Subject: Six-axis glue dispensing cell

Hello,

We sell assembly equipment from a catalogue to small electronics and appliance shops. They lay glue beads by hand and get leaks and rejects. We want a floor-standing glue dispensing cell: a six-axis arm in an enclosure, with an operator's console. We expect to sell about 120 a year. It is a middle-priced product. Cost matters, but not at the price of bead quality.

The arm carries 4 kg including its dispensing head, reaches 550 mm to the wrist centre, and returns to a point within 0.05 mm. Workpieces measure up to 130 x 180 mm and sit in customers' own nests. The bead must end without a drip, and the needle must return to its place after cleaning. The cell holds at least 1.5 litres of glue, refilled without entering the guarded space.

Operators load by hand through a front that stays open. The arm must stop whenever a hand enters, anywhere in that opening. ISO 10218 applies.

With everything attached it may take 1.6 x 1.1 m of floor, 2 m of height and 450 kg. Two people must be able to roll it into place on an uneven floor. Supply is 230 V single phase, 1.5 kW at most, and shop air at 6 bar; pressurised parts must stand 7 bar. People lean on things: the keyboard's support and the pendant's holder must each hold 200 N.

Interfaces are fixed: tool face to ISO 9409-1-31.5-4-M5, monitor on VESA 100, glue connection G1/8. A failed motor must be replaceable without lifting the arm off.

We have a machine shop, press brakes, welding and an assembly hall. Our suppliers forge, mould, extrude, cast, print, cut sheet, grind, plate and paint, and we buy catalogue parts freely.

Regards,
Product management

## Design

**1. What 4 kg and 0.05 mm ask of the arm**

The flange lies 70 mm beyond the wrist centre. With the arm level, the payload alone, taken at the flange, asks 4 x 9.81 x 0.62 = 24 N m of the shoulder (J2). With the links added, I estimate 63 N m at J2, 29 N m at the elbow joint (J3) and under 5 N m at the wrist. That estimate counts the 1.3 kg head on top of the 4 kg, so it errs on the safe side at J2 and J3. At the wrist, all 4 kg centred 100 mm beyond the flange would ask 4 x 9.81 x 0.17 = 6.7 N m, still within J5's rated 9.5 N m. The masses are to be confirmed by weighing.

At 550 mm, one arc minute of backlash moves the wrist 0.16 mm. The gears must therefore have practically none.

**2. The arm stands on the deck**

Hanging the arm from the roof would free the work surface. But four 40 x 40 x 4 posts, 848 mm high and free to tilt at their single-screw feet, give together about 520 N/mm sideways before the panels help. Accelerating 4 kg at 10 m/s² would move the arm's root by 40/520 = 0.08 mm, which is over the whole allowance.

So the arm stands on a 15 mm steel deck, 993 x 693 mm. Before its openings are cut it weighs 0.993 x 0.693 x 0.015 x 7850 = 81 kg. Four M10 screws hold it on pads drilled from one jig after welding, and 2 mm of air all round takes up the weldment's scatter.

Customers' nests use a 4 x 5 grid of M6 holes at 50 mm, with two 8 mm dowel holes. The grid's far corner is 429 mm from the J1 axis. With the needle upright on the deck, the wrist can go out √(550² − 95²) = 542 mm.

**3. Gears without backlash, motors to suit**

A planetary gear with 3 arc minutes would lose 0.5 mm at the wrist. I use strain wave units with built-in crossed roller bearings.

| Axis | Motor | Reducer | Rated / peak, N m | Weight asks |
|---|---|---|---|---|
| J1 | 400 W | 80:1 | 76 / 178 | nothing, the axis is upright |
| J2 | 400 W | 80:1 | 76 / 178 | 63 |
| J3 | 200 W | 80:1 | 35 / 56 | 29 |
| J4 | 100 W | 50:1, belt 24:36 | 17.9 / 44 | up to 7 |
| J5 | 50 W | 80:1 | 9.5 / 28 | up to 7 |
| J6 | 50 W | 50:1 | 5.9 / 17.9 | under 5 |

A 200 W motor at J2 would give half, 38 N m, and could hold the arm level only briefly. Every motor has a brake, so the arm stays up when power drops.

**4. Leads inside, glue hose outside**

Motor leads outside the arm would wrap round it over J1's ±170°. Belts therefore set the J1 and J4 motors beside their axes, which leaves both reducers hollow for the harness. J2's motor lies on its axis. Its 54 mm brake stands inside the 82 mm bore of the idle hub, and the leads pass round it.

The hoses and leads of the head run outside, where they can be changed. They hang from a ceiling guide in a 980 mm loop, for the 880 mm that the elbow can move away.

**5. One side of each fork locates, the other floats**

J2, J3 and J5 sit in forks. Two fixed bearings would fight over every tolerance, so the reducer alone locates each link. The J2 hub slides in its bearing with 0.5 mm to spare. The outer rings at J3 and J5 find their own depth in retaining compound. A dowel in each output clocks the next link.

**6. Hollow links are cast**

The six links are hollow, most with bulkheads and side openings. Milling them from solid would in most cases leave rooms that no cutter reaches, and at 120 a year a die does not pay. They are sand cast in A356, T6, each on one core, with walls of about 5 mm. Only seats, lands, holes, the base's rear opening and the wrist's motor channel are machined.

In the base, strength is not the limit. J2's peak of 178 N m on its 144/133 mm column gives about 2 N/mm², and the cast metal yields at about 165.

**7. A valve that pulls back**

A needle that closes downward pushes a last drop out. This stem opens downward and closes by rising 0.6 mm into a PTFE seat, which draws back up to π/4 x 8² x 0.6 = 30 mm³.

Air at 6 bar on a 20 mm piston gives 188 N. At full stroke the spring takes 86 N, the seals an estimated 15 N and the glue's pressure on the 6 mm stem 17 N, which leaves 70 N. A shim sets the stroke for each glue.

For cleaning, the head comes off four M5 screws. A pilot with 0.02 mm of play and a 5 mm pin locate it again. But the pin sits 15.75 mm from the axis and the needle 112 mm, so play at the pin grows sevenfold at the needle. The pin's fit is to be settled before release.

**8. An open front**

The front stays open, so two light-curtain bars watch the opening, which is 807 mm high. Bars of 390 mm in its middle would leave 208 mm below and as much above unwatched. The controller's zone limits are to keep the arm inside, but they do not see a hand. So the bars watch 800 mm, from 12 mm above the deck to 5 mm past the upper edge. They see anything from 14 mm up, so the 12 mm between their lower caps let in no more than the beams do.

Curtain, stop buttons and enabling switch work on two channels. They drop the drives, the brakes and the valve's feed.

**9. Glue above, mains below**

Switchgear, controller and computer sit in the closed bay, and every lead through the deck has a sealing grommet. The 2 litre glue tank stands on a shelf behind the hood, so it is refilled from outside the guard. The console hangs on two tubes from the rear post. They pass in front of the left window without touching it, and the console hides part of the view there.

**Making 120 a year**

- Frame: sawn S235 tube and laser-cut plate, welded, powder coated.
- Skins: 1.5 mm sheet, laser-cut, folded where needed; 2 mm doors.
- Deck: laser-cut, drilled in a jig, nickel plated.
- Arm covers and hose guides: PA12 sintered from powder, since moulds would not pay.
- Hubs, adapters and valve pieces: turned or milled 6061, with stainless steel, bronze and PTFE in the valve.
- Tool flange and head pilot: turned C45, for wear.
- Bought: motors, reducers, belts, bearings, controller, safety units, castors, levelling feet.

**Assembly and service**

1. Weld and coat the bay; fit castors, feet, air set and main switch.
2. Put switchgear, controller and computer in through the rear doorways; bolt on the deck and riser.
3. Build the arm from base to wrist, threading the harness and plugging in each motor as its joint closes.
4. Build the valve and head; screw the head to the flange.
5. Lower the complete hood; add glue tank, console and doors.
6. Lay the hoses, zero J1 to J5 with gauge pins and rods, calibrate J6 and the needle, test every stop.

The J1 motor and belt come out through a hatch in the deck. The J3, J4 and J5 motors lie under their own covers. Those of J2 and J6 come out with their reducers, once the drive flange or the tool flange is off.

**Check against the brief**

The model that follows does not yet have the changes named below, chiefly the curtain further forward and the clips for the leads. Each holds up its release, and so does the maker's word on the controller's limits.

- Floor and height: 1.39 x 0.93 m of 1.6 x 1.1 m, and 1.80 m of 2 m. Met; moving the curtain forward may use the depth up to its limit of 1.1 m.
- Mass: estimated at 370 kg of 450 kg. Met if weighing confirms it.
- Moving and levelling: castors of 150 kg each and M16 feet. Reckoned on three castors, as is usual for an uneven floor, each carries 370/3 = 123 kg. Met for the load, on the estimated mass; the push by two people is to be tested, and larger wheels must come if it fails.
- Payload: 63 of 76 N m at J2 and 29 of 35 at J3. Met for the weight, on the estimate; fast moves are to be tested.
- Reach: 260 + 290 = 550 mm. Met for the arm itself; the side walls stand about 455 mm from its axis and limit it there.
- Return within 0.05 mm, drip-free end, needle's return: to be tested.
- Workpiece: the grid spans 150 x 200 mm for parts of 130 x 180 mm, and its far corner at 429 mm is within the wrist's 542 mm. Met.
- Glue: 2 litres for the 1.5 asked, filled from outside. Met.
- Stop on a hand anywhere in the opening: **missed**, by the curtain's distance. The bars see a hand at any height, since 12 + 800 = 812 mm covers the opening's 807. But the stopping time is to be tested: the curtain stands only about 130 mm before the nest grid, which a hand at 2 m/s crosses in 0.07 s. ISO 10218 stays open until then. Contactors and brakes will hardly stop a moving arm that fast, so the bars must move forward, with closed sides, top and bottom, as far as the measured stopping time and the spacing of their beams ask. The floor limit leaves 1.1 − 0.93 = 0.17 m for this; beyond that the arm must run slower.
- Supply: controller 1200 W and 24 V supply 120 W make 1320 W. Met as a rating, under 1.5 kW; the servo amplifiers draw more in short peaks, up to 230 x 12 = 2.8 kVA. That stays open: the controller must cap their current, unless product management allows such peaks.
- 7 bar: to be tested.
- Hook: 200 x 125 / (28 x 5²/6) = 214 N/mm² in S355. The hook holds; its weld to thin sheet, and the tray, are to be tested.
- Interfaces: four M5 on a 31.5 mm circle, monitor holes 100 mm apart, G1/8 in the glue body. Met.
- Motor change with the arm in place: met, with the links propped, since each brake leaves with its motor.
- Cost: not costed; suppliers' quotes and a target price are needed first.

Weak spots, still open:

- The tool flange has 0.7 mm of steel between screw wells and M5 threads. If these give at full tightening torque, flatter screw heads must allow shallower wells.
- 3 mm keys weaken the 8 mm shafts, and the camera's M3 threads are short. The shafts' fatigue under peak torque and belt pull is to be worked out; plain shafts with clamping hubs are the way out. The camera's maker must state a torque for 4 mm of thread.
- The M4 holes round J3 leave 0.5 mm under the drill's point. Their screws reach 8 mm in, so the threads must end at 9 mm instead of 10.
- The upper arm's lower flank may hold small voids; the first casting is to be sectioned there, and the mould's feeding changed if it shows any.
- Several leads outside the deck lack a grommet, and some lie in the forearm's way. The first wear a thick shrink sleeve where they pass the sheet, since lamp, beacon and monitor lie flat over their holes and leave a grommet's lip no room. Among the others, the controller's zone limits have yet to be set to keep the forearm off the hanging loop. The fixed ones need clips, before one is cut through. Their routes have to be laid out first: the hoses and leads of the head rise in front of the back window, where a clip finds no hold.
- With the hatch cover off, a finger can reach the J1 belt and pulley. The cover is screwed on, and the main switch must be locked off before it is opened.
- J1's stop pin only bends in a crash, and the other axes rely on the controller. With people at an open front, plain limits in its program would not do, so I buy a controller whose axis and zone limits are safety-rated, though it may be dearer. Its maker has still to confirm them for these motors' encoders.

design.py (build123d, millimetres) builds the pieces and their assembly, and ends with product, the parts list, where each made piece names the folder of its shop programs. Its other words: bodies: what moves as one, the first standing still; joins: how the copies of a body hold; joints: a tree, each at 0 in the pose drawn; stops: copies that meet at the end of a range; couples: gears, screws, belts and cables; springs: their two ends; cables: drawn only; order: each copy with the way it comes from, and how far; show: about six seconds of the product at work; yearly: how many are made in a year; spec: the ratings, loads, sizes and flows of such a product; drives: what moves each axis; tools: tool points with their payload. Part 1 of 6:

FILE: design.py
"""Six-axis glue dispensing cell: a 4 kg, 550 mm arm in a sheet-steel cabinet with its console."""

import functools
import math
from bisect import bisect
from collections import namedtuple
from itertools import accumulate

from build123d import *


# ---------------------------------------------------------------- cabinet
WIDTH, DEPTH, HEIGHT = 1000, 700, 1550
SILL, DECK, DECK_T = 90, 700, 15  # underside of the bay, top of the deck
SKIN, TUBE, TUBE_WALL = 1.5, 40, 4  # sheet, and the square tube behind it
RISER_T, ARM_Y = 15, -76

# ---------------------------------------------------------------- arm: X forward, Y to its left, Z up
SHOULDER, UPPER_ARM, ELBOW_OFFSET, FOREARM, WRIST = 330, 260, 20, 290, 70
J1_POSE, J2_POSE, J3_POSE, J5_POSE = 7, 0, 27, 63
J1_RANGE, J2_RANGE, J3_RANGE, J4_RANGE, J5_RANGE, J6_RANGE = (-170, 170), (-110, 120), (-69, 205), (-190, 190), (-120, 120), (-360, 360)
WALL, STOCK = 5, 2  # of the castings, which are A356 in T6, and their machining stock
DRAFT = 1.5  # degrees that the castings' flanks lean from the parting
COVER_WALL, GASKET_GAP, GASKET_T = 2.5, 0.8, 1  # a cover stands on its screw feet, and squeezes the bead on its rim to the gap

BASE_R, BASE_TOP, BASE_FOOT, BASE_FOOT_T = 72, 186, 160, 18
BOX_BACK, BOX_HALF, BOX_TOP = -150, 58, 182
TURRET_SKIRT, SADDLE, CHEEK_IN, CHEEK_OUT = 188, 236, 60.5, 80
ARM_HALF, FORK_IN, THROAT, BARREL_R = 58, 45.5, 163, 68
ELBOW_BACK, ELBOW_NOSE, ELBOW_HALF = -40, 96, 43.5
FORE_BACK, FORE_HALF, FORE_IN, FORE_THROAT = 98, 42, 33, 225
WRIST_BACK, WRIST_NOSE, WRIST_HALF, WRIST_R = -40, 29.5, 28, 29
CHEEK_COVERS, ARM_COVERS, FORE_COVERS = (22, 26), (38, 27), (29, 21)  # heights: the right ones hold the belts, the left ones the harness

# Sections of the sculpted links: along the link, from and to in the arm's plane, right and left flank, fullness.
TURRET_ROWS = [(TURRET_SKIRT - STOCK, -73, 72, -72, 72, 2, 0), (200, -82, 72, -74, 74, 2.3, 0), (214, -87, 71, -76, 76, 2.8, 0), (SADDLE, -86, 70, -76, 76, 3.2, 0)]
UPPER_ROWS = [(20, -60, 58, -54, 54, 4, 0), (65, -61, 46, -52, 52, 3.4, 0), (100, -61, 38, -53, 53, 3.6, 0), (150, -61, 38, -56, 56, 4.5, 0), (205, -56, 44, -56, 56, 5, 0), (UPPER_ARM, -47, 46, -56, 56, 5, 0)]
ELBOW_ROWS = [(ELBOW_BACK - STOCK, -54, 58, -40, 40, 4, 0), (-10, -58, 64, -42, 42, 4, 0), (40, -59, 65, -42, 42, 4, 0), (66, -56, 64, -42, 42, 3.8, 0), (83, -36, 64, -43, 43, 2.7, 0), (ELBOW_NOSE + STOCK, -23, 64, -43.5, 43.5, 2.1, 0)]
ELBOW_CAP_ROWS = [(0, -54, 58, -40, 40, 4, 0), (19, -52, 56, -39, 39, 3.8, 0)]
FORE_ROWS = [(FORE_BACK - STOCK, -42, 42, -41, 41, 2, 0), (125, -42, 42, -41, 41, 2.2, 0), (160, -41, 41, -40, 40, 3.2, 0), (225, -40, 40, -40, 40, 4.5, 0), (FOREARM - 20, -38, 38, -40, 40, 5, 0)]
WRIST_ROWS = [(WRIST_BACK - STOCK, -29, 29, -27, 27, 4, 0), (-10, -30.5, 30.5, -27.5, 27.5, 4, 0), (WRIST_NOSE + STOCK, -31, 31, -27.5, 27.5, 3.4, 0)]
WRIST_CAP_ROWS = [(0, -29, 29, -27, 27, 4, 0), (17, -28.5, 28.5, -26, 26, 3.8, 0)]

# Outlines of the side covers and of the pads that they lie on: circles (x, z, radius), anticlockwise.
CHEEK_OUTLINE = [(0, SHOULDER, 68), (-53, 225, 27), (4, 225, 27)]
ARM_OUTLINE = [(0, UPPER_ARM, 47), (-38, 126, 22), (-6, 126, 22), (-5, 185, 41)]
FORE_OUTLINE = [(FOREARM, 0, 37.5), (168, 20, 17), (168, -20, 17)]

BASE_AT = Pos(0, ARM_Y, DECK + RISER_T) * Rot(0, 0, -90)
TURRET_AT = BASE_AT * Rot(0, 0, J1_POSE)
UPPER_AT = TURRET_AT * Pos(0, 0, SHOULDER) * Rot(0, J2_POSE, 0)
ELBOW_AT = UPPER_AT * Pos(0, 0, UPPER_ARM) * Rot(0, J3_POSE, 0)
FORE_AT = ELBOW_AT * Pos(0, 0, ELBOW_OFFSET)
WRIST_AT = FORE_AT * Pos(FOREARM, 0, 0) * Rot(0, J5_POSE, 0)
HEAD_AT = WRIST_AT * Pos(WRIST, 0, 0) * Rot(0, -90, 0)

# ---------------------------------------------------------------- drive units
Servo = namedtuple("Servo", "watts size stator brake encoder ear pilot pilot_l circle screw screws shaft_d shaft_l grams")
SERVO_400 = Servo(400, 60, 66, 30, 24, 7, 50, 3, 70, 5, 4, 14, 30, 1500)
SERVO_200 = Servo(200, 40, 76, 27, 18, 4, 30, 2.5, 46, 4, 2, 8, 25, 930)
SERVO_100 = Servo(100, 40, 50, 27, 18, 4, 30, 2.5, 46, 4, 2, 8, 25, 640)
SERVO_50 = Servo(50, 40, 37, 27, 18, 4, 30, 2.5, 46, 4, 2, 8, 25, 500)
Plug = namedtuple("Plug", "thread long inset")  # of a motor; inset: from the stator's rear end
PLUGS, PLUG_THREAD_L = {60: Plug(17, 14, 11), 40: Plug(12, 11, 7.5)}, 6

# Housed strain wave units with their crossed roller bearing and lip seal. The output face is at z = 0, the ring `reach` behind it.
# J1 to J4 have the long cup; J5 and J6 are of the flat kind, one size up for their torque. An input shaft runs in two ball bearings of the unit, in its cap and its output, which are left undrawn
Gear = namedtuple("Gear", "size ratio ring_d ring_t ring_circle ring_screws ring_screw body_d reach nose out_d out_t out_circle out_screws out_screw centre cap_d cap_t shaft_d shaft_l grams")
J1_GEAR = Gear(25, 80, 110, 10, 98, 8, 5, 86, 34, 3, 68, 14, 54, 6, 6, 25, 86, 11, 38, 16, 2000)
J2_GEAR = Gear(25, 80, 107, 10, 96, 8, 5, 86, 34, 3, 63, 14, 42, 8, 6, 20, 0, 0, 0, 0, 1400)
J3_GEAR = Gear(17, 80, 79, 17, 71, 6, 4, 63, 21, 3, 48, 10, 27, 6, 5, 0, 50, 4, 8, 13, 850)
J4_GEAR = Gear(17, 50, 79, 8, 71, 6, 4, 63, 29, 3, 48, 10, 36, 6, 4, 16, 58, 8, 25, 14, 850)
J5_GEAR = Gear(17, 80, 62, 12.5, 56, 6, 3, 50, 14, 1.5, 38, 7, 24, 8, 3, 0, 40, 3, 8, 10, 480)
J6_GEAR = Gear(17, 50, 62, 23, 56, 4, 3, 48, 3.5, 1, 37, 7, 32, 8, 3, 16, 0, 0, 0, 0, 460)
SPIGOT_D, SPIGOT_L = 12, 3  # on the outputs of J3 and J5
J2_ADAPTER_T, J6_ADAPTER_T = 11, 5
REGISTERS, REGISTER_L = {J2_GEAR: 67, J6_GEAR: 38}, 2  # the bore in the back of a direct drive's ring, which centres the motor's adapter
CORD, GLAND = 1.5, 1.15  # O-ring cord, and the depth of its recess
J2_SEAL, J6_SEAL = 24, 16.5  # the bore of a direct drive's output is open to the grease, so the flange on it has an O-ring of this size
# A dowel in each output, between two screws, clocks the next link and takes the shear of a crash.
# It is of class h8, slid in by hand and bonded with retaining compound, so that no press force goes through the crossed roller bearing.
Dowel = namedtuple("Dowel", "d long proud radius angle")
DOWELS = {J1_GEAR: Dowel(6, 16, 7, 27, 30), J2_GEAR: Dowel(5, 14, 6, 26.5, 22.5), J3_GEAR: Dowel(4, 12, 6, 19, 30),
          J4_GEAR: Dowel(4, 12, 6, 18, 30), J5_GEAR: Dowel(3, 8, 3.5, 12, 22.5), J6_GEAR: Dowel(3, 8, 3.5, 12.5, 90)}
NOSE_DOWELS = [(0, -26.5), (0, 26.5)]  # they locate the J6 adapter on the wrist

Pulley = namedtuple("Pulley", "teeth pitch belt bore width flanges screw screw_l")  # HTD; a motor's pulley has one flange, and slides into the belt
J1_MOTOR_PULLEY, J1_PULLEY = Pulley(32, 5, 9, 14, 13, 1, 4, 16), Pulley(32, 5, 9, 38, 13, 2, 4, 4)
J3_MOTOR_PULLEY, J3_PULLEY = Pulley(30, 3, 9, 8, 12, 1, 3, 8), Pulley(30, 3, 9, 8, 12, 2, 3, 8)
SMALL_PULLEY, J4_PULLEY, J5_PULLEY = Pulley(24, 3, 6, 8, 9, 1, 3, 6), Pulley(36, 3, 6, 25, 9, 2, 3, 3), Pulley(24, 3, 6, 8, 9, 2, 3, 6)
KEYS = {8: (3, 1.8), 14: (5, 3), 25: (3, 1.8), 38: (5, 3)}  # by shaft, as the makers of the units cut it: the square parallel key that carries the torque, and the depth of its seat
J1_SPAN, J3_SPAN, J4_SPAN, J5_SPAN = 95, 127.5, 44.6, 96  # belts 350-5M, 345-3M, 180-3M and 264-3M
J1_LEVEL, J3_LEVEL, J4_LEVEL, J5_LEVEL = 14, 19.5, 20, 20.5  # from a motor's face to the middle of its belt
J3_BELT_LEAN = 10
J3_MOTOR_SPOT = (-J3_SPAN * math.sin(math.radians(J3_BELT_LEAN)), UPPER_ARM - J3_SPAN * math.cos(math.radians(J3_BELT_LEAN)))
J5_MOTOR_SPOT = (FOREARM - J5_SPAN, 0)

# Plates that hang a belt motor from its reducer on three standoffs, and the slotted plate of J3 and J5.
Carrier = namedtuple("Carrier", "servo span radius angles screw t standoff hole")
J1_CARRIER = Carrier(SERVO_400, J1_SPAN, 36.5, (-90, 0, 90), 4, 5, 18, 36)
J4_CARRIER = Carrier(SERVO_100, J4_SPAN, 25.5, (-50, 0, 50), 4, 4, 25, 22)
STUD, J3_STANDOFF = 6, 8
MOTOR_PLATE, MOTOR_PLATE_T, MOTOR_PLATE_SCREWS = (44, 64), 4, (11, 27.5)

# The idle side of each fork: a hollow hub that carries the harness, in a thin ball bearing. At the axis's zero a gauge pin goes through flange and fork into the next link.
Hub = namedtuple("Hub", "flange_d flange_t circle screws screw pilot_d pilot_l gap bearing bore zero pin")
J2_HUB = Hub(127, 6, 118, 6, 5, 108, CHEEK_OUT - CHEEK_IN, CHEEK_IN - ARM_HALF, (90, 115, 13), 82, (0, -59), 4)
J3_HUB = Hub(76, 4, 66, 4, 4, 54, ARM_HALF - FORK_IN, FORK_IN - ELBOW_HALF, (40, 52, 7), 33, (31.5, 0), 3)
J5_HUB = Hub(60, 4, 50, 4, 3, 38, FORE_HALF - FORE_IN, FORE_IN - WRIST_HALF, (30, 37, 4), 24, (0, 24), 3)
NOTCH_D, NOTCH_L, J1_NOTCH, J4_NOTCH = 6, 5, 73, 44  # at the zeros of J1 and J4 a rod lies in a notch of both links, so far from the axis

J1_RING_Z, J2_RING_Y, J4_RING_X = 158, -25, 84
TURRET_FLOOR, ELBOW_WALL, FORE_WALL, WRIST_WALL, DRIVE_FLANGE_T = 8, 7, 8, 4.5, 8  # under the output screws
BACK_STOCK, TURRET_BORE, FORE_BORE, WRIST_CHANNEL = 1.5, 40, 27, 41  # the screw seats behind these bores and the channel of the J6 motor are milled
FLANGE_D, FLANGE_T, FLANGE_RECESS, FLANGE_CIRCLE = 40, 9, (20, 6), 31.5  # ISO 9409-1-31.5-4-M5
STOP_R, STOP_PIN, STOP_DEPTH, STOP_BOSS, STOP_LUG = 62, (8, 35), 25, 28, 10  # a lug in the turret meets a spring pin in the base just past the ends of J1; a crash bends the pin, which is then changed
BASE_BOLTS, BASE_DOWELS = 69, [(50, -72), (50, 72)]
CHEEK_SCREWS, CHEEK_TOP_SCREW = [(-66, 225), (14, 222), (-55, 272), (30, 262)], (0, SHOULDER + J2_HUB.circle / 2)
ARM_SCREWS = [(-46, 176), (20, 178), (-41, 222), (30, 214)]
FORE_SCREWS = [(163, -24), (163, 24), (240, -27), (240, 27)]
ELBOW_CAP_SCREWS, WRIST_CAP_SCREWS = [(-28, -37), (28, -37), (-28, 41), (28, 41)], [(0, -24.5), (0, 24.5)]
BOSS_FLOOR, WELL_ROOM = 4, 0.8  # under a cover's screws, and round their heads
PANEL_Z, PANEL, PANEL_T, PANEL_SCREWS = 88, (78, 140), 3, (33, 62)  # connector plate of the base
GUIDE_SPOT, GUIDE_Z, GUIDE_SCREWS, GUIDE_EYE, GUIDE_EYE_Z = (-12, 0), 66, [(0, -16), (0, 16)], 16, 13  # hose guide on the elbow
BASE_EARTH, TURRET_EARTH = (-112, 0), (10, 240)  # on the base's box, and under the left cheek cover

# ---------------------------------------------------------------- dispensing head: X forward, Z up, the flange's face at Z = 0
HEAD_PLATE, HEAD_PLATE_T = (-24, 80, -26, 26), 18
HEAD_CHEEK_Y, HEAD_CHEEK_T, HEAD_BOTTOM = 16, 8, -140
HEAD_CHEEK_OUTLINE = [(74, -24, 6), (4, -24, 6), (4, -134, 6), (126, -134, 6), (126, -70, 6)]
HEAD_CHEEK_SCREWS, HEAD_CHEEK_DOWELS = (38, 54, 70), (22, 62)
PILOT_SHANK, PILOT_HEAD_L, LOOM_CLIP = (16, 9), 5, 13
CAMERA, CAMERA_X, CAMERA_TOP, CAMERA_SCREWS, LIGHT_SCREWS = (29, 42), 48, -42, (-52, -74), (28, 68)
SOLENOID_SPOT = (64, -10)
VALVE_X, VALVE_Z, VALVE_SIZE, VALVE_SCREWS = 112, -135, 30, 11
GLUE_BODY_H, CYLINDER_H, VALVE_CAP_H, OUTLET_H, NEEDLE_L = 30, 32, 8, 12, 33
STEM_D, THROAT_D, STEM_HEAD_D, PISTON_D = 6, 7, 9.5, 20
STROKE, SHIM_T = 0.6, 1  # the shim under the piston sets the stroke for a glue
SEAT_RING, SEAL_BORE, SEAL_Z, BUSH_Z = (14, 3), 8.6, 15, 19.2
SPRING_L, INLET_Z, VALVE_MOUNT, VALVE_DOWELS = 14, 10, [(-6, 20), (6, 20)], [(0, 5), (0, 26)]
G_EIGHTH, C_MOUNT = 9.73, 25.4  # pipe thread G1/8; lens thread 1-32 UN

# ---------------------------------------------------------------- what the cabinet carries
POST_X, POST_Y = WIDTH / 2 - SKIN - TUBE / 2, DEPTH / 2 - SKIN - TUBE / 2
LONG, SHORT = 2 * POST_X - TUBE, 2 * POST_Y - TUBE
PLATE_T, FLOOR_T, TAB_T, CASTOR_PLATE_T = 15, 3, 5, 10
LOW_RAIL, HIGH_RAIL, TOP_RAIL = SILL + PLATE_T + TUBE / 2, DECK - DECK_T - TUBE / 2, HEIGHT - SKIN - TUBE / 2
BEARER_X = 150
CASTOR_X, CASTOR_Y, CASTOR_SCREWS = POST_X - 20, 238, 24
WINDOW_Z, WINDOW, BACK_WINDOW, PANE_T, FRAME_T, BACK_FRAME_T, FRAME_BAND = 1092, (456, SHORT + TUBE), (700, SHORT + TUBE), 5, 3, 5, 68
PANE_SCREWS, BACK_PANE_SCREWS = (WINDOW[0] / 2 - 10, 240), (BACK_WINDOW[0] / 2 - 12, 240)
VENT_Y, VENT_Z, VENT_SLOT, VENT_PITCH, VENT_COUNT = -171, 408, (44, 9), (58, 27), (5, 18)
PORT_SPOT, PORT_D, REGULATOR_SPOT, HOOK_SPOT = (127, 558), 70, (112, 232), (200, 655)
CURTAIN_Z, CURTAIN_L, CURTAIN_SCREWS = 1112, 800, 406  # it guards the opening from the top of its lower end caps, 12 above the deck, to past the upper edge
CONSOLE_Y, CONSOLE_Z, CONSOLE, CONSOLE_R, CONSOLE_T = -55, 1082, (260, 445, 105), 20, 2
CONSOLE_ARMS, CONSOLE_ARM_L, CONSOLE_FOOT_SCREWS, CONSOLE_SCREWS = (960, 1262), 450, (1005, 1075, 1145, 1215), 150
MONITOR, MONITOR_Z, VESA, BUTTON_Z, BUTTON_SPACING = (286, 240, 16), 1176, 50, 930, 35  # VESA 100
TRAY, TRAY_Z, GUSSET_T = (172, 260, 70), 900, 3
STAND_X, STAND_Y, STAND, SHELF = -292, -286, (84, 16, 72), (60, 86, 10)
LAMP_SPOT, BEACON_SPOT, DUCT_SPOT, DUCT_D = (-120, -105), (-408, 280), (0, 265), 64
ENTRY_SPOT, ENTRY_D = (278, 570), 42
STOP_SPOT, STOP_SCREWS, STOP_GLAND, STOP_LEAD_SPOT = (272, 1000), [(0, -42), (0, 42)], (16, 28), (272, 618)  # the fixed emergency stop, on the right wall next to the opening
IO_PLUGS = {"supply": (-21, 22), "safe": (-8, 22), "controller": (12, 22), "valve": (-24, -22), "beacon": (-8, -22), "lamp": (10, -22), "fan": (22, -22)}
SLING_SPOT, CABLE_HOLE, PLUG_SPOT, EARTH_SPOT = (60, 265), (-372, 290), (200, 440), (30, -10)
DECK_SCREWS, DECK_GAP, CURTAIN_HOLES, TAB_HOLE = (425, 275), 2, (374, -294), 13  # the gap round the deck and the hood's holes take up the scatter of the weldments
FIXTURE_SPOT, FIXTURE_PITCH, FIXTURE_COUNT, FIXTURE_DOWELS = (325, -130), 50, (4, 5), [(275, -205), (375, -55)]  # blind M6 and 8 H7 holes for the work's nest
RESERVOIR_SPOT, RESERVOIR_SHELF, HOSE_SPOT, HOSE_D = (170, 455), (200, 200, 40), (-10, 735), 34  # outside the guard, behind the hood
RISER, RISER_SCREWS, RISER_DOWELS = (-160, 82, -82, 82), [(x, y) for x in (-125, 20) for y in (-68, 68)], [(-100, -68), (-10, 68)]
HATCH_X, HATCH_SIZE = -41, (180, 94)  # through riser and deck, to change the J1 motor and belt from the bay
CONTROLLER_SPOT, CONTROLLER, COMPUTER_SPOT, COMPUTER = (244, -15), (330, 420, 400), (-270, 200), (220, 200, 80)
DOOR_SPOT, DOORWAY, DOOR_LAP, DOOR_T, DOOR_SWING = (244, 393), (420, 496), 10, 2, 120  # two doors in the rear panel
HINGE_D, HINGE_L, HINGE_RISE, LOCK_X, LOCK_D = 12, 60, 180, -186, 22
FAN_SPOT, DOOR_EARTH, ISOLATOR_SPOT, GLAND_SPOT = (6, 167), (170, 200), (0, 560), (0, 220)
DOOR_CLIP_SPOT, FAN_CLIP_SPOT, DOOR_CLIP_H = (DOOR_EARTH[0], 40), (140, 40), 5  # the leads are held on each door, and cross its hinge in a hanging loop
REAR_EARTH, BAY_EARTH, HOOD_EARTH, DECK_EARTH = (0, 470), (-200, 600), (-400, 770), (-300, 240)
CLINCH_HOLE, STUD_HOLE, RIVET_NUT_HOLE = 5.4, 4, 9  # for the M4 press-in nuts and studs, and the M6 rivet nuts
ELECTRICAL, ELECTRICAL_T, ELECTRICAL_Y, ELECTRICAL_Z, STRIP_W = (-200, 200, -150, 200), 4, 190, 415, 50  # just inside the left door
DIN_V, DIN_L, FILTER_SPOT, IO_SPOT, IO_BOARD, IO_SCREWS = 110, 380, (100, -70), (-100, -80), (80, 60), (35.5, 25.5)
# Lead-throughs above the bay are split sealing inserts with a hole for each lead: (x, y, diameter)
DUCT_WAYS = [(0, -8, 18), (-17, 4, 3.5), (-11, 15, 8), (0, 19, 5), (9, 16, 4), (16, 9, 4)]
CORNER_WAYS, CURTAIN_WAYS, HOSE_WAYS = [(-3.5, 0, 5), (2.5, -3, 4), (2.5, 3, 3.5)], [(0, 0, 5)], [(-6, 0, 8), (6, 0, 6)]


# ---------------------------------------------------------------- lofts
def section(x, y0, y1, z0, z1, n, mid, slope, side):
    """The outline across X at x: y0 to y1 wide at height mid, z0 to z1 high. n: 2 an ellipse, 3 full, 6 nearly square; (above, below) if they differ. Both halves lean in from mid by slope, the draft."""
    y, half, edges = (y0 + y1) / 2, (y1 - y0) / 2, []
    for high, power in zip((z1 - mid, z0 - mid), n if isinstance(n, tuple) else (n, n)):
        if abs(high) < 1e-6:
            edges.append(Edge.make_line((x, y1, mid), (x, y0, mid)))
            continue
        lean = min(slope * abs(high), 0.6 * half)
        turns = [k * math.pi / 400 for k in range(401)]
        rise = [abs(math.sin(t)) ** (2 / power) if 0 < k < 400 else 0 for k, t in enumerate(turns)]
        fine = [Vector(x, y + (half - lean * r) * math.copysign(abs(math.cos(t)) ** (2 / power), math.cos(t)), mid + high * r) for t, r in zip(turns, rise)]
        run = [0, *accumulate((b - a).length for a, b in zip(fine, fine[1:]))]
        spots = [(bisect(run, s := run[-1] * k / 12) - 1, s) for k in range(1, 12)]
        points = [fine[0], *(fine[i] + (fine[i + 1] - fine[i]) * ((s - run[i]) / (run[i + 1] - run[i])) for i, s in spots), fine[-1]]
        ways = [Vector(0, -lean, way * high).normalized() * (run[-1] / 12) for way in (1, -1)]
        edges.append(Edge.make_spline(points, ways, parameters=list(range(13)), scale=False))
    return Wire([edges[side < 0], Edge.make_line((x, y0, mid), (x, y1, mid))] if side else edges)


def rounded(s, depth, how):
    """Rows that close the end s over depth: a "dome", a barrel about "y" or "z" (which narrows at its tip, for draft), or "flat" with an edge of that radius."""
    x, y0, y1, z0, z1, n, mid = s
    y, out = (y0 + y1) / 2, []
    for f in (0.12, 0.2, 0.3, 0.4, 0.5, 0.6, 0.7, 0.8, 0.87, 0.93, 0.97, 0.99, 1):
        fy, fz = {"dome": (f, f), "y": (1, f), "z": (f, 1 - (1 - f) ** 4 * 1.3), "flat": (1, 1)}[how]
        edge = abs(depth) * (1 - f) * (how == "flat")
        out.append((x + depth * (1 - math.sqrt(1 - f * f)), y + (y0 - y) * fy + edge, y + (y1 - y) * fy - edge, mid + (z0 - mid) * fz + edge, mid + (z1 - mid) * fz - edge, n, mid))
    return out


def even(rows):
    """Rows at even steps, on curves that pass through the given ones and never overshoot them: a loft through uneven sections bulges."""
    flat = [(*r[:5], *(r[5] if isinstance(r[5], tuple) else (r[5], r[5])), r[6]) for r in rows]
    steps = [math.hypot(b[0] - a[0], max(abs(v - u) for u, v in zip(a[1:5], b[1:5]))) for a, b in zip(flat, flat[1:])]
    rates = [[(v - u) / h for u, v in zip(a, b)] for a, b, h in zip(flat, flat[1:], steps)]
    slopes = [rates[0], *([2 * p * q / (p + q) if p * q > 0 else 0 for p, q in zip(a, b)] for a, b in zip(rates, rates[1:])), rates[-1]]
    out, count = [], min(max(round(sum(steps) / 15), 20), 40)
    for i in range(count):
        s, k = i * sum(steps) / (count - 1), 0
        while k < len(steps) - 1 and s > steps[k]:
            s, k = s - steps[k], k + 1
        t, h = s / steps[k], steps[k]
        r = [(1 + 2 * t) * (1 - t) ** 2 * a + t * (1 - t) ** 2 * h * p + t * t * (3 - 2 * t) * b + t * t * (t - 1) * h * q for a, b, p, q in zip(flat[k], flat[k + 1], slopes[k], slopes[k + 1])]
        out.append((*r[:5], (r[5], r[6]), r[7]))
    return out


def laid(rows, wall, start, end, past):
    rows = [(*r[:5], r[5] if len(r) > 5 else 2.5, r[6] if len(r) > 6 else (r[3] + r[4]) / 2) for r in rows]
    if wall:
        slope = lambda k, i: (rows[min(k + 1, len(rows) - 1)][i] - rows[max(k - 1, 0)][i]) / (rows[min(k + 1, len(rows) - 1)][0] - rows[max(k - 1, 0)][0])
        rows = [(r[0], *(r[i] + wall * math.hypot(1, slope(k, i)) * (1 if i % 2 else -1) for i in range(1, 5)), *r[5:]) for k, r in enumerate(rows)]
    for way, how in ((1, start), (-1, end)):
        first, rest = (rows[0], rows[1:]) if way > 0 else (rows[-1], rows[-2::-1])
        first = (first[0] + way * (wall if how else -past * bool(wall)), *first[1:])
        rows = ((rounded(first, way * max(how[0] - wall, 1), how[1]) if how else [first]) + rest)[::way]
    return even(rows)


def body(rows, wall=0.0, start=None, end=None, side=0, past=1.0, draft=1.5, at=Plane.XY):
    """A smooth solid along X through rows (x, y0, y1, z0, z1, n, mid); n and mid may be left off; mid = z0 (a flat bottom) is for solid bodies with square or dome ends only.
    start, end: (depth, "dome", "y", "z" or "flat") closes that end inside the first or last x, round or with an edge radius, and the next row lies further in than depth; None cuts it square and leaves it open.
    With wall: the room inside, which runs past an open end. side: 1 or -1 gives only what lies above or below mid; a room then reaches 1 past it, so that a half shell is the one less the other. at: where X, Y and Z lie."""
    rows = [(*r[:6], r[6] - side * bool(wall)) for r in laid(rows, wall, start, end, past)]
    near = [(rows[max(k - 1, 0)], rows[min(k + 1, len(rows) - 1)]) for k in range(len(rows))]
    steep = [min(math.hypot(1, max(abs(b[1] - a[1]), abs(b[2] - a[2])) / (b[0] - a[0])), 4) for a, b in near]
    return Solid.make_loft([at * section(*r, math.tan(math.radians(draft)) * s, side) for r, s in zip(rows, steep)])


UPRIGHT = Plane(origin=(0, 0, 0), x_dir=(0, 0, 1), z_dir=(0, 1, 0))  # rows that rise along Z, parted at Y = 0
LEVEL = Plane(origin=(0, 0, 0), x_dir=(1, 0, 0), z_dir=(0, -1, 0))  # rows that run along X, parted at Y = 0


def hull(circles, inset=0.0):
    """The outline that a band takes round circles (x, y, radius), listed anticlockwise."""
    runs = []
    for (x0, y0, r0), (x1, y1, r1) in zip(circles, [*circles[1:], circles[0]]):
        out = math.atan2(y1 - y0, x1 - x0) - math.acos((r0 - r1) / math.hypot(x1 - x0, y1 - y0))
        runs.append(out)
    edges = []
    for k, (x, y, r) in enumerate(circles):
        come, go, (nx, ny, nr) = runs[k - 1], runs[k], circles[(k + 1) % len(circles)]
        on = lambda a, x=x, y=y, r=r: Vector(x + (r - inset) * math.cos(a), y + (r - inset) * math.sin(a))
        edges += [Edge.make_three_point_arc(on(come), on(come + (go - come) % math.tau / 2), on(go)), Edge.make_line(on(go), on(go, nx, ny, nr))]
    return Wire(edges)


def corners(x0, x1, y0, y1, r):
    """The circles in the corners of a rounded rectangle."""
    return [(x1 - r, y1 - r, r), (x0 + r, y1 - r, r), (x0 + r, y0 + r, r), (x1 - r, y0 + r, r)]


def slab(circles, levels, plane=Plane.XZ):
    """A solid through that outline at levels (height above the plane, inset)."""
    return Solid.make_loft([plane.offset(w) * hull(circles, inset) for w, inset in levels], ruled=True)


def crown(circles, height, radius, wall=0.0):
    """A cover's shape, from Y = 0 toward -Y: it leans in a little and ends in a round edge; with wall, its inside."""
    with BuildPart() as shape:
        with BuildSketch(Plane.XZ):
            add(Face(hull(circles, wall)))
        extrude(amount=height - wall, taper=2 * DRAFT)
        fillet(shape.edges().group_by(Axis.Y)[0], radius - wall)
    return shape.part


def pad(circles, inner, outer, side):
    """The drafted land under a side cover, a little larger than the cover; side -1 is the right flank."""
    lean = math.tan(math.radians(DRAFT)) * (outer - inner)
    return slab(circles, [(-side * inner, -1.5 - lean), (-side * outer, -1.5)])


def pads(circles, half):
    """The lands of both flanks as one, drafted from the parting."""
    return slab(circles, [(-half, -1.5), (0, -1.5 - math.tan(math.radians(DRAFT)) * half), (half, -1.5)])


def turned(profile, at=Location()):
    """A solid of revolution about Z through points (diameter, z)."""
    return Solid.revolve(Face(Wire.make_polygon([(d / 2, 0, z) for d, z in profile])), 360, Axis.Z).moved(at)


def barrel(r, half, at=(0, 0)):
    """A boss across the arm, drafted from the parting to both ends."""
    end = 2 * (r - half * math.tan(math.radians(DRAFT)))
    return turned([(0, -half), (end, -half), (2 * r, 0), (end, half), (0, half)], Pos(at[0], 0, at[1]) * Rot(90, 0, 0) * Rot(0, 0, -90))


def gap(circles, half):
    """The room between the two arms of a fork, drafted from the parting, with round roots."""
    lean = math.tan(math.radians(DRAFT)) * half
    levels = [(half - 3, lean), (half - 0.9, lean + 0.9), (half, lean + 3)]
    return slab(circles, [*((-w, inset) for w, inset in levels[::-1]), (0, 0), *levels])


def on(side, level, at=(0, 0)):
    """A frame on the face that looks toward side ("-Y"), at that coordinate; at: the other two coordinates."""
    k = "XYZ".index(side[1])
    origin, out = [*at[:k], level, *at[k:]], [0, 0, 0]
    out[k] = 1 if side[0] == "+" else -1
    return Plane(origin, (0, 1, 0) if k == 0 else (1, 0, 0), out).location


def ring(count, circle, start=0):
    return [(circle / 2 * math.cos(a), circle / 2 * math.sin(a)) for a in (math.radians(start + 360 * k / count) for k in range(count))]


def grid(x, y, at=(0, 0)):
    """The corners of a rectangle, x and y from its middle."""
    return [(at[0] + i * x, at[1] + j * y) for i in (-1, 1) for j in (-1, 1)]


def flipped(points):
    """Points (x, z) as a frame on the left flank sees them."""
    return [(x, -z) for x, z in points]


def rod(d, z0, z1, at=Location()):
    return Solid.make_cylinder(d / 2, z1 - z0, Plane.XY.offset(z0)).moved(at)


def prism(circles, z0, z1, at=Location()):
    return Solid.extrude(Face(hull(circles)), (0, 0, z1 - z0)).moved(at * Pos(0, 0, z0))


def block(x0, x1, y0, y1, z0, z1):
    return Solid.make_box(x1 - x0, y1 - y0, z1 - z0, Plane((x0, y0, z0)))


# ---------------------------------------------------------------- machined features; each goes down from its frame
PITCH = {3: 0.5, 4: 0.7, 5: 0.8, 6: 1, 8: 1.25, G_EIGHTH: 0.907, 10: 1.5, 12: 1, 16: 2, 17: 1, 20: 1.5, 22: 1.5, C_MOUNT: 0.794}
CLEARANCE = {3: 3.4, 4: 4.5, 5: 5.5, 6: 6.6, 8: 9, 10: 11}
HEAD_D = {3: 5.5, 4: 7, 5: 8.5, 6: 10, 8: 13, 10: 16}
TAP_DRILL = {3: 2.5, 4: 3.3, 5: 4.2, 6: 5, 8: 6.8, G_EIGHTH: 8.8, 10: 8.5, 16: 14}
POINT = math.tan(math.radians(20)) / 2  # of a 140 degree drill, for each mm of diameter
CENTRE = [(0, 0)]
LEAD, PLAY, TIGHT, BOND = 0.5, 0.04, 0.02, 0.02  # lead-in chamfer; what comes off a pilot; what a press fit overlaps; the play of a bonded seat


def sliding(d):
    """A pilot that slides into a seat of that diameter; seats over 100 are milled, not bored, and want more play."""
    return d - (PLAY if d <= 100 else 3 * PLAY)


Facing = namedtuple("Facing", "at")
Seat = namedtuple("Seat", "at d depth above fit", defaults=(0, False))  # above: how far the metal rises over the frame
Pocket = namedtuple("Pocket", "at outline depth above", defaults=(0,))
Holes = namedtuple("Holes", "at points d depth above", defaults=(0,))
Tapped = namedtuple("Tapped", "at points d depth above", defaults=(0,))
Reamed = namedtuple("Reamed", "at points d depth above beyond", defaults=(0, 0.6))  # beyond: how much deeper the drill goes
BackFace = namedtuple("BackFace", "at d depth bore")  # the far side of a wall of that depth, faced through its bore
FaceGroove = namedtuple("FaceGroove", "at bore d depth")
DowelSlot = namedtuple("DowelSlot", "at width depth")  # along the frame's X
SLOT_RUN = 1  # between the centres of its round ends


def dowel_slot(frame, spot, centre, d, depth):
    """The seat of a dowel that only clocks a piece: it points at the pin or pilot that centres it, so their distance is free."""
    angle = math.degrees(math.atan2(spot[1] - centre[1], spot[0] - centre[0]))
    return DowelSlot(frame * Pos(spot) * Rot(0, 0, angle), d + PLAY, depth)


def hole_and_slot(frame, spots, d, depth):
    """The seats for a pair of dowels."""
    first, second = spots
    return [Reamed(frame, [first], d, depth), dowel_slot(frame, second, first, d, depth)]


def slot_outline(cut):
    return [(x, 0, cut.width / 2) for x in (SLOT_RUN / 2, -SLOT_RUN / 2)]


def drilled_depth(cut):
    """How deep the drill's full diameter goes."""
    return cut.depth + (2 * PITCH[cut.d] if isinstance(cut, Tapped) else cut.beyond if isinstance(cut, Reamed) else 0)


def drill_size(cut):
    return TAP_DRILL[cut.d] if isinstance(cut, Tapped) else round(cut.d - 0.2, 1) if isinstance(cut, Reamed) else cut.d


def cutters(cut):
    """What a feature takes away."""
    if isinstance(cut, Facing):
        return [block(-400, 400, -400, 400, 0, 20).moved(cut.at)]
    if isinstance(cut, Pocket):
        return [prism(cut.outline, -cut.depth, cut.above + 0.01, cut.at)]
    if isinstance(cut, DowelSlot):
        return [prism(slot_outline(cut), -cut.depth, 0.01, cut.at)]
    if isinstance(cut, BackFace):
        return [rod(cut.d, -cut.depth - 2 * BACK_STOCK, -cut.depth, cut.at)]
    if isinstance(cut, FaceGroove):
        return [turned([(cut.bore, 0), (cut.bore, -cut.depth), (cut.d, -cut.depth), (cut.d, 0)], cut.at)]
    if isinstance(cut, Seat):
        mouth = [(cut.d, -LEAD), (cut.d + 2 * LEAD, 0), (0, 0)] if cut.fit and not cut.above else [(cut.d, cut.above), (0, cut.above)]
        return [turned([(0, -cut.depth), (cut.d, -cut.depth), *mouth], cut.at)]
    core, deep = drill_size(cut), drilled_depth(cut)
    step = [(core, -cut.depth), (cut.d, -cut.depth)] if core != cut.d else []
    hole = turned(dict.fromkeys([(0, -deep - POINT * core), (core, -deep), *step, (cut.d, cut.above), (0, cut.above)]))
    return [hole.moved(cut.at * Pos(p)) for p in cut.points]


def machine(cuts):
    """Cuts the features into the part that is being built: faces first, then seats and pockets, then holes."""
    for kinds in ((Facing,), (Seat, Pocket, DowelSlot, BackFace, FaceGroove), (Holes, Tapped, Reamed)):
        if tools := [tool for cut in cuts if isinstance(cut, kinds) for tool in cutters(cut)]:
            add(tools, mode=Mode.SUBTRACT)


def threads(cuts):
    """The tapped holes among the features, as product lists them."""
    ends = lambda cut, p: [list((cut.at * Pos(*p, z)).position) for z in (0, -cut.depth)]
    return [dict(zip(("from", "to"), ends(cut, p)), male=False, d=cut.d, pitch=PITCH[cut.d]) for cut in cuts if isinstance(cut, Tapped) for p in cut.points]


def thread_holes(cuts):
    """The same holes in a bought unit, plain."""
    return [rod(cut.d, -cut.depth, 0, cut.at * Pos(p)) for cut in cuts for p in cut.points]


# ---------------------------------------------------------------- sheet metal, drawn flat and folded up toward +Z
Sheet = namedtuple("Sheet", "flat t bends cuts", defaults=((), ()))
Bend = namedtuple("Bend", "side start angle radius")  # start: where the flat face ends on that side


def k_factor(radius, t):
    return 0.38 if radius <= t else 0.43 if radius <= 3 * t else 0.5


def allowance(bend, t):
    return math.radians(bend.angle) * (bend.radius + k_factor(bend.radius, t) * t)


def flange(side, outside, t, radius=None):
    """A square bend whose flange has its outer face that far out on that side."""
    radius = radius or t
    return Bend(side, outside - radius - t, 90, radius)


def rim(bend, height, t):
    """How far out the flat runs, for a flange of that outer height."""
    return bend.start + allowance(bend, t) + height - bend.radius - t


def folded(flat, t, bends=()):
    """The solids of a flat sketch after the brake."""
    rest, parts = Solid.extrude(flat.face(), (0, 0, t)), []
    for bend in bends:
        turn = Rot(0, 0, {"+X": 0, "+Y": 90, "-X": 180, "-Y": 270}[bend.side])
        sheet, far = rest.moved(turn.inverse()), 3000
        keep = sheet.intersect(block(-far, bend.start, -far, far, -1, t + 1)).solid()
        wing = sheet.intersect(block(bend.start + allowance(bend, t), far, -far, far, -1, t + 1)).solid()
        hinge = Axis((bend.start, 0, t + bend.radius), (0, -1, 0))
        root = wing.moved(Pos(-allowance(bend, t), 0, 0))
        parts += [Solid.revolve(root.faces().sort_by(Axis.X)[0], bend.angle, hinge).moved(turn), root.rotate(hinge, bend.angle).moved(turn)]
        rest = keep.moved(turn)
    return [rest, *parts]


def taps(t, points, d):
    return Tapped(Pos(0, 0, t), points, d, t + 2 * PITCH[d])


def make_sheet(sheet):
    with BuildPart() as part:
        add(folded(sheet.flat, sheet.t, sheet.bends))
        machine(sheet.cuts)
    return part.part


# ---------------------------------------------------------------- the arm's outer shapes
@functools.cache
def base_skin():
    lean = math.tan(math.radians(DRAFT - 0.3))
    with BuildPart() as skin:
        add(turned([(0, -STOCK), (2 * (BASE_R + 3), -STOCK), (2 * (BASE_R + 3 - lean * BASE_TOP), BASE_TOP + STOCK), (0, BASE_TOP + STOCK)]))
        box = corners(BOX_BACK - 5, 0, -BOX_HALF - 2, BOX_HALF + 2, 18)
        add([slab(box, [(-STOCK, 0), (BOX_TOP - 8, lean * BOX_TOP), (BOX_TOP - 3, lean * BOX_TOP + 2), (BOX_TOP, lean * BOX_TOP + 7)], Plane.XY),
             slab(corners(-BASE_FOOT / 2, BASE_FOOT / 2, -BASE_FOOT / 2, BASE_FOOT / 2, 12), [(-STOCK, 0), (BASE_FOOT_T, 0.6)], Plane.XY)])
        fillet(skin.edges(Select.NEW), 2.5)
    return skin.part


@functools.cache
def turret_skin():
    with BuildPart() as skin:
        add(body(TURRET_ROWS, end=(14, "flat"), at=UPRIGHT))
        add([pad(CHEEK_OUTLINE, CHEEK_IN, CHEEK_OUT + STOCK, side) for side in (-1, 1)])
        fillet(skin.edges(Select.NEW).filter_by(lambda edge: abs(edge.center().Y) > CHEEK_IN + 1), 3)
    return skin.part


def scoops(more=0.0):
    """The room that the forearm takes in the upper arm's front and back at the two ends of its range."""
    return [Solid.make_cylinder(44 + more, 150, Plane.YZ.offset(70)).moved(Pos(0, 0, UPPER_ARM) * Rot(0, -end, 0) * Pos(0, 0, ELBOW_OFFSET + shift)) for end, shift in zip(J3_RANGE, (-7, 3))]


def fork_gap(more=0.0):
    return gap(corners(-85, 70, THROAT - more, UPPER_ARM + 70, 10), FORK_IN + 3 * more)


@functools.cache
def upper_arm_envelope():
    with BuildPart() as skin:
        add(body(UPPER_ROWS, at=UPRIGHT))
        add([barrel(BARREL_R, ARM_HALF + STOCK), pads(ARM_OUTLINE, ARM_HALF + STOCK)])
        fillet(skin.edges(Select.NEW), 4)
    return skin.part


@functools.cache
def upper_arm_skin():
    with BuildPart() as skin:
        add(upper_arm_envelope())
        add([fork_gap(), *scoops()], mode=Mode.SUBTRACT)
    return skin.part


@functools.cache
def elbow_skin():
    with BuildPart() as skin:
        add(body(ELBOW_ROWS, at=LEVEL))
        add([barrel(37, ELBOW_HALF), slab(corners(GUIDE_SPOT[0] - 9, GUIDE_SPOT[0] + 9, 54, GUIDE_Z + STOCK, 3), [(-23, 0.6), (0, 0), (23, 0.6)])])
        fillet(skin.edges(Select.NEW), 2)
    return skin.part


def wrist_gap():
    return gap(corners(FORE_THROAT, FOREARM + 60, -60, 60, 8), FORE_IN)


@functools.cache
def forearm_envelope():
    with BuildPart() as skin:
        add(body(FORE_ROWS, at=LEVEL))
        add(pads(FORE_OUTLINE, FORE_HALF + STOCK))
        fillet(skin.edges(Select.NEW), 3)
    return skin.part


@functools.cache
def forearm_skin():
    with BuildPart() as skin:
        add(forearm_envelope())
        add(wrist_gap(), mode=Mode.SUBTRACT)
    return skin.part


@functools.cache
def wrist_skin():
    with BuildPart() as skin:
        add(body(WRIST_ROWS, at=LEVEL))
        add(barrel(WRIST_R, WRIST_HALF + STOCK))
    return skin.part


# ---------------------------------------------------------------- where the drives sit, each in its link's frame
def ring_holes(gear):
    if gear is J6_GEAR:
        return ring(2, gear.ring_circle, 72) + ring(2, gear.ring_circle, 108)
    return ring(gear.ring_screws, gear.ring_circle, 180 / gear.ring_screws)


def out_holes(gear):
    return ring(gear.out_screws, gear.out_circle, 22.5 if gear is J6_GEAR else 0)


def dowel_spot(gear):
    return ring(1, 2 * DOWELS[gear].radius, DOWELS[gear].angle)


def motor_holes(servo):
    return ring(servo.screws, servo.circle, 45)


def hub_holes(hub):
    return ring(hub.screws, hub.circle, 45 if hub.screws == 4 else 0)


def standoff_spots(carrier, x=0):
    return [(x + carrier.radius * math.cos(math.radians(a)), carrier.radius * math.sin(math.radians(a))) for a in carrier.angles]


def length(gear):
    return gear.reach + gear.ring_t


OVER = Rot(180, 0, 0)
J1_SEAT = on("+Z", J1_RING_Z)
J2_SEAT = on("-Y", J2_RING_Y) * Rot(0, 0, 90)
J3_SEAT = on("-Y", -ARM_HALF, (0, UPPER_ARM))
J4_SEAT = on("+X", J4_RING_X, (0, ELBOW_OFFSET)) * Rot(0, 0, 90)
J5_SEAT = on("-Y", -FORE_HALF, (FOREARM, 0))
J6_SEAT = on("+X", WRIST_NOSE)
J1_OUT_Z, J4_OUT_X = J1_RING_Z + length(J1_GEAR), J4_RING_X + length(J4_GEAR)
J1_LAND = on("-Z", J1_OUT_Z)
J2_LAND = on("-Y", -CHEEK_OUT, (0, SHOULDER))
J3_LAND = on("-Y", J3_GEAR.reach - ARM_HALF)
ELBOW_INSIDE = J3_GEAR.reach - ARM_HALF + ELBOW_WALL
J4_LAND = on("-X", J4_OUT_X) * Rot(0, 0, 90)
J5_LAND = on("-Y", -WRIST_HALF)
J2_IDLE, J3_IDLE, J5_IDLE = on("+Y", CHEEK_OUT, (0, SHOULDER)), on("+Y", ARM_HALF, (0, UPPER_ARM)), on("+Y", FORE_HALF, (FOREARM, 0))
J3_MOTOR_SEAT = on("-Y", -ARM_HALF, J3_MOTOR_SPOT) * Rot(0, 0, -90)
J5_MOTOR_SEAT = on("-Y", -FORE_HALF, J5_MOTOR_SPOT) * Rot(0, 0, 180)
PANEL_SEAT = on("-X", BOX_BACK, (0, PANEL_Z))
ARM_CLIP_SEAT, FORE_CLIP_SEAT = on("+Y", ARM_HALF, (-15, 202)), on("+Y", FORE_HALF, (206, 28)) * Rot(0, 0, 90)
STOP_SEAT = on("+Z", BASE_TOP, (-STOP_R, 0))
GUIDE_SEAT = on("+Z", GUIDE_Z, GUIDE_SPOT)
BASE_EARTH_SEAT, TURRET_EARTH_SEAT = on("+Z", BOX_TOP, BASE_EARTH) * Rot(0, 0, 90), on("+Y", CHEEK_OUT, TURRET_EARTH) * Rot(0, 0, 45)


def down(frame, depth):
    return frame * Pos(0, 0, -depth)


def flanks(half, points, screw, depth):
    """Both flanks of a link faced, with the tapped holes of their covers."""
    right, left = on("-Y", -half), on("+Y", half)
    return [Facing(right), Facing(left), Tapped(right, points, screw, depth), Tapped(left, flipped(points), screw, depth)]


def hub_seat(frame, hub, depth):
    return [Seat(frame, hub.pilot_d, hub.pilot_l + 1, fit=True), Tapped(frame, hub_holes(hub), hub.screw, depth)]


def bearing_seat(half, hub):
    """The outer ring slides in with retaining compound. At J2 it goes to the floor and the hub slides in it; at J3 and J5 it finds its own depth. So the reducer alone locates the link."""
    _, outside, width = hub.bearing
    return Seat(on("+Y", half), outside + (BOND if outside <= 100 else 3 * BOND), width + 0.5 * (hub is not J2_HUB), fit=True)


def land(frame, gear, wall):
    return [Holes(frame, out_holes(gear), CLEARANCE[gear.out_screw], wall + 1), Reamed(frame, flipped(dowel_spot(gear)), DOWELS[gear].d, wall + 1)]


def screw_seat(frame, gear, wall, bore):
    """The bore for the harness, and behind it a flat for the heads of the output screws."""
    return [Seat(frame, bore, wall + BACK_STOCK + 1), BackFace(frame, gear.out_circle + HEAD_D[gear.out_screw] + 2, wall, bore)]


def gauge_hole(frame, hub, depth):
    return Reamed(frame, [hub.zero], hub.pin, depth)


def notch(frame):
    return Seat(frame, NOTCH_D, NOTCH_L)


BASE_CUTS = [
    Facing(on("-Z", 0)), Holes(on("-Z", 0), grid(BASE_BOLTS, BASE_BOLTS), CLEARANCE[8], BASE_FOOT_T + 1), *hole_and_slot(on("-Z", 0), BASE_DOWELS, 6, 10),
    Facing(on("+Z", BASE_TOP)), Seat(J1_SEAT, J1_GEAR.ring_d + 2, 0, BASE_TOP - J1_RING_Z), Seat(J1_SEAT, J1_GEAR.cap_d, 13, fit=True), Tapped(J1_SEAT, ring_holes(J1_GEAR), 5, 14),
    Reamed(STOP_SEAT, CENTRE, STOP_PIN[0] - TIGHT, STOP_DEPTH), notch(on("+Z", BASE_TOP, (J1_NOTCH, 0))), Tapped(BASE_EARTH_SEAT, CENTRE, 4, 8),
    Pocket(PANEL_SEAT, corners(-PANEL[0] / 2 - 1, PANEL[0] / 2 + 1, -PANEL[1] / 2 - 1, PANEL[1] / 2 + 1, 9), 0, 6),
    Pocket(PANEL_SEAT, corners(-28, 28, -57, 57, 9), 11), Tapped(PANEL_SEAT, grid(*PANEL_SCREWS), 4, 11)]
TURRET_CUTS = [
    *flanks(CHEEK_OUT, CHEEK_SCREWS, 4, 10), *hub_seat(J2_LAND, J2_HUB, 12), *hub_seat(J2_IDLE, J2_HUB, 12), gauge_hole(J2_LAND, J2_HUB, J2_HUB.pilot_l + 1),
    *(Holes(on(side, k * CHEEK_OUT, CHEEK_TOP_SCREW), CENTRE, CLEARANCE[4], 2) for side, k in (("-Y", -1), ("+Y", 1))), Tapped(TURRET_EARTH_SEAT, CENTRE, 4, 8),
    Facing(on("-Z", TURRET_SKIRT)), notch(on("-Z", TURRET_SKIRT, (J1_NOTCH, 0))), Seat(down(J1_LAND, -2), J1_GEAR.body_d + 6, 0, 3), Seat(down(J1_LAND, -2), J1_GEAR.out_d, 2, fit=True),
    *land(J1_LAND, J1_GEAR, TURRET_FLOOR), *screw_seat(J1_LAND, J1_GEAR, TURRET_FLOOR, TURRET_BORE)]
UPPER_ARM_CUTS = [
    *flanks(ARM_HALF, ARM_SCREWS, 4, 9), gauge_hole(on("-Y", -ARM_HALF), J2_HUB, 6), gauge_hole(J3_IDLE, J3_HUB, J3_HUB.pilot_l + 1),
    Seat(on("-Y", -ARM_HALF), J2_GEAR.ring_d, ARM_HALF + J2_RING_Y, fit=True), Tapped(J2_SEAT, ring_holes(J2_GEAR), 5, 14), bearing_seat(ARM_HALF, J2_HUB),
    Seat(J3_SEAT, J3_GEAR.body_d, ARM_HALF - FORK_IN + 1, fit=True), Tapped(J3_SEAT, ring_holes(J3_GEAR), 4, 10), *hub_seat(J3_IDLE, J3_HUB, 10),
    Tapped(J3_MOTOR_SEAT, grid(*MOTOR_PLATE_SCREWS), 3, 12), Tapped(ARM_CLIP_SEAT, CENTRE, 3, 7)]

ELBOW_CUTS = [
    Seat(J3_LAND, J3_GEAR.body_d + 2, 0, 11), Reamed(J3_LAND, CENTRE, SPIGOT_D, ELBOW_WALL + 1), *land(J3_LAND, J3_GEAR, ELBOW_WALL),
    bearing_seat(ELBOW_HALF, J3_HUB), gauge_hole(on("+Y", ELBOW_HALF), J3_HUB, 4), Seat(on("+Y", ELBOW_INSIDE), 44, 0, STOCK + 1),
    Facing(on("+X", ELBOW_NOSE)), notch(on("+X", ELBOW_NOSE, (0, ELBOW_OFFSET + J4_NOTCH))),
    Seat(J4_SEAT, J4_GEAR.ring_d + 0.6, 0, ELBOW_NOSE - J4_RING_X), Seat(J4_SEAT, J4_GEAR.cap_d, 9, fit=True), Tapped(J4_SEAT, ring_holes(J4_GEAR), 4, 10),
    Facing(on("-X", ELBOW_BACK)), Tapped(on("-X", ELBOW_BACK), flipped(ELBOW_CAP_SCREWS), 3, 8),
    Facing(GUIDE_SEAT), Tapped(GUIDE_SEAT, GUIDE_SCREWS, 3, 7)]
FOREARM_CUTS = [
    *flanks(FORE_HALF, FORE_SCREWS, 3, 8), Tapped(J5_MOTOR_SEAT, grid(*MOTOR_PLATE_SCREWS), 3, 7), Tapped(FORE_CLIP_SEAT, CENTRE, 3, 7),
    Seat(J5_SEAT, J5_GEAR.body_d, J5_HUB.pilot_l + 1, fit=True), Tapped(J5_SEAT, ring_holes(J5_GEAR), 3, 10.5), *hub_seat(J5_IDLE, J5_HUB, 10.5), gauge_hole(J5_IDLE, J5_HUB, J5_HUB.pilot_l + 1),
    Facing(on("-X", FORE_BACK)), notch(on("-X", FORE_BACK, (0, J4_NOTCH))), Seat(down(J4_LAND, -2), J4_GEAR.body_d + 3, 0, J4_OUT_X - 2 - FORE_BACK), Seat(down(J4_LAND, -2), J4_GEAR.out_d, 2, fit=True),
    *land(J4_LAND, J4_GEAR, FORE_WALL), *screw_seat(J4_LAND, J4_GEAR, FORE_WALL, FORE_BORE)]
CHANNEL = corners(-WRIST_CHANNEL / 2, WRIST_CHANNEL / 2, -WRIST_CHANNEL / 2, WRIST_CHANNEL / 2, 4.5)
WRIST_CUTS = [
    Facing(J5_LAND), Reamed(J5_LAND, CENTRE, SPIGOT_D, WRIST_WALL + 1), *land(J5_LAND, J5_GEAR, WRIST_WALL),
    Facing(on("+Y", WRIST_HALF)), bearing_seat(WRIST_HALF, J5_HUB), gauge_hole(on("+Y", WRIST_HALF), J5_HUB, 5), Seat(on("+Y", WRIST_WALL - WRIST_HALF), 31, 0, 6),
    Facing(J6_SEAT), Tapped(J6_SEAT, ring_holes(J6_GEAR), 3, 11.5), Reamed(J6_SEAT, NOSE_DOWELS, 3 - TIGHT, 6),
    Facing(on("-X", WRIST_BACK)), Tapped(on("-X", WRIST_BACK), WRIST_CAP_SCREWS, 3, 8),
    *(Pocket(end, CHANNEL, (WRIST_NOSE - WRIST_BACK) / 2 + 0.5) for end in (J6_SEAT, on("-X", WRIST_BACK)))]


# ---------------------------------------------------------------- the rooms in the castings, each with its core prints
PRINT, BOX_ROOM = 20, corners(BOX_BACK + 6, 0, -BOX_HALF + 4, BOX_HALF - 4, 13)


def side_print(circles, inner, outer, side):
    """An opening through a flank, which runs on as a drafted print."""
    return slab(circles, [(-side * inner, 0), (-side * (outer + PRINT), (outer + PRINT - inner) * 0.035)])


def side_bore(d, inner, outer, side, at=(0, 0)):
    return turned([(0, 0), (d, 0), (d - (outer + PRINT - inner) * 0.06, outer + PRINT - inner), (0, outer + PRINT - inner)], on("+Y" if side > 0 else "-Y", side * inner, at))


def cross_rod(d, y0, y1, at=(0, 0)):
    return rod(d, 0, y1 - y0, on("+Y", y0, at))


def long_rod(d, x0, x1, at=(0, 0)):
    return rod(d, 0, x1 - x0, on("+X", x0, at))


def motor_window(spot, along):
    half = (24, 23) if along == "x" else (23, 23.5)
    return corners(spot[0] - half[0], spot[0] + half[0], spot[1] - half[1], spot[1] + half[1], 5)


def base_prints():
    return [slab(BOX_ROOM, [(-STOCK - PRINT, 1), (-STOCK - 1, 0)], Plane.XY), turned([(0, -STOCK - PRINT), (137, -STOCK - PRINT), (139, -STOCK - 1), (0, -STOCK - 1)]),
            turned([(0, BASE_TOP + STOCK), (131, BASE_TOP + STOCK), (129, BASE_TOP + STOCK + PRINT), (0, BASE_TOP + STOCK + PRINT)])]


@functools.cache
def base_room():
    floor = J1_RING_Z - 12
    with BuildPart() as room:
        add(slab(BOX_ROOM, [(-STOCK - 1, 0), (BOX_TOP - 10, 3), (BOX_TOP - 6, 7)], Plane.XY))
        add(rod(2 * BASE_R - 1, floor, BASE_TOP), mode=Mode.SUBTRACT)
        add(turned([(0, -STOCK - 1), (139, -STOCK - 1), (133, floor - 3), (127, floor), (81, floor), (81, J1_RING_Z + STOCK), (125, J1_RING_Z + STOCK), (131, J1_RING_Z + STOCK + 3), (131, BASE_TOP + STOCK + 1), (0, BASE_TOP + STOCK + 1)]))
        add(prism(corners(-BASE_R, 8 - STOP_R, -STOP_BOSS / 2, STOP_BOSS / 2, 4), J1_RING_Z, BASE_TOP + STOCK), mode=Mode.SUBTRACT)
    return room.part


def turret_prints():
    return [side_print(corners(-48, -2, 212, 232, 6), 55, CHEEK_OUT + STOCK, 1), *(side_bore(J2_HUB.pilot_d - 4, CHEEK_IN - 1, CHEEK_OUT + STOCK, side, (0, SHOULDER)) for side in (-1, 1))]


@functools.cache
def turret_room():
    roof = SADDLE - WALL
    with BuildPart() as room:
        add(body([(J1_OUT_Z + TURRET_FLOOR + BACK_STOCK, -80, 65, -68, 68, 2.6, 0), (roof, -75, 60, -68, 68, 3, 0)], at=UPRIGHT))
        add(turned([(0, TURRET_SKIRT - STOCK - PRINT), (135, TURRET_SKIRT - STOCK - PRINT), (135, J1_OUT_Z - 5.5), (132, J1_OUT_Z - 4), (TURRET_BORE - 2 * STOCK, J1_OUT_Z - 4), (TURRET_BORE - 2 * STOCK, roof - 5), (68, roof - 5), (68, SADDLE + 2), (0, SADDLE + 2)]))
        add(prism(corners(STOP_R - 12, BASE_R, -STOP_LUG / 2, STOP_LUG / 2, 2), TURRET_SKIRT - STOCK, J1_OUT_Z), mode=Mode.SUBTRACT)
        add(turret_prints())
    return room.part


def upper_arm_prints():
    x, z = J3_MOTOR_SPOT
    return [side_bore(J2_GEAR.ring_d - 4, -J2_RING_Y + STOCK, ARM_HALF, -1), side_bore(J2_HUB.bearing[1] - 6, 39, ARM_HALF, 1),
            side_print(motor_window(J3_MOTOR_SPOT, "z"), 40, ARM_HALF, -1), side_print(corners(x - 23, x + 34, z - 23.5, z + 23, 9), 40, ARM_HALF, 1),
            side_bore(J3_GEAR.body_d - 4, FORK_IN - 1, ARM_HALF, -1, (0, UPPER_ARM)), side_bore(J3_HUB.pilot_d - 4, FORK_IN - 1, ARM_HALF, 1, (0, UPPER_ARM))]


@functools.cache
def upper_arm_room():
    with BuildPart() as room:
        add(body(UPPER_ROWS, WALL, at=UPRIGHT))
        add([block(-99, 99, -99, 99, THROAT - WALL + 0.5, 400), *scoops(WALL), cross_rod(122, -70, J2_RING_Y + 12), cross_rod(128, 40, 70)], mode=Mode.SUBTRACT)
        add([cross_rod(123, J2_RING_Y + 12, 40), cross_rod(84, J2_RING_Y - 3, 0)])
        add(upper_arm_prints())
    return room.part


def elbow_prints():
    return [side_bore(J3_HUB.bearing[1] - 4.5, 32, ELBOW_HALF, 1), long_rod(J4_GEAR.ring_d - 5, J4_RING_X + STOCK, ELBOW_NOSE + STOCK + PRINT, (0, ELBOW_OFFSET))]
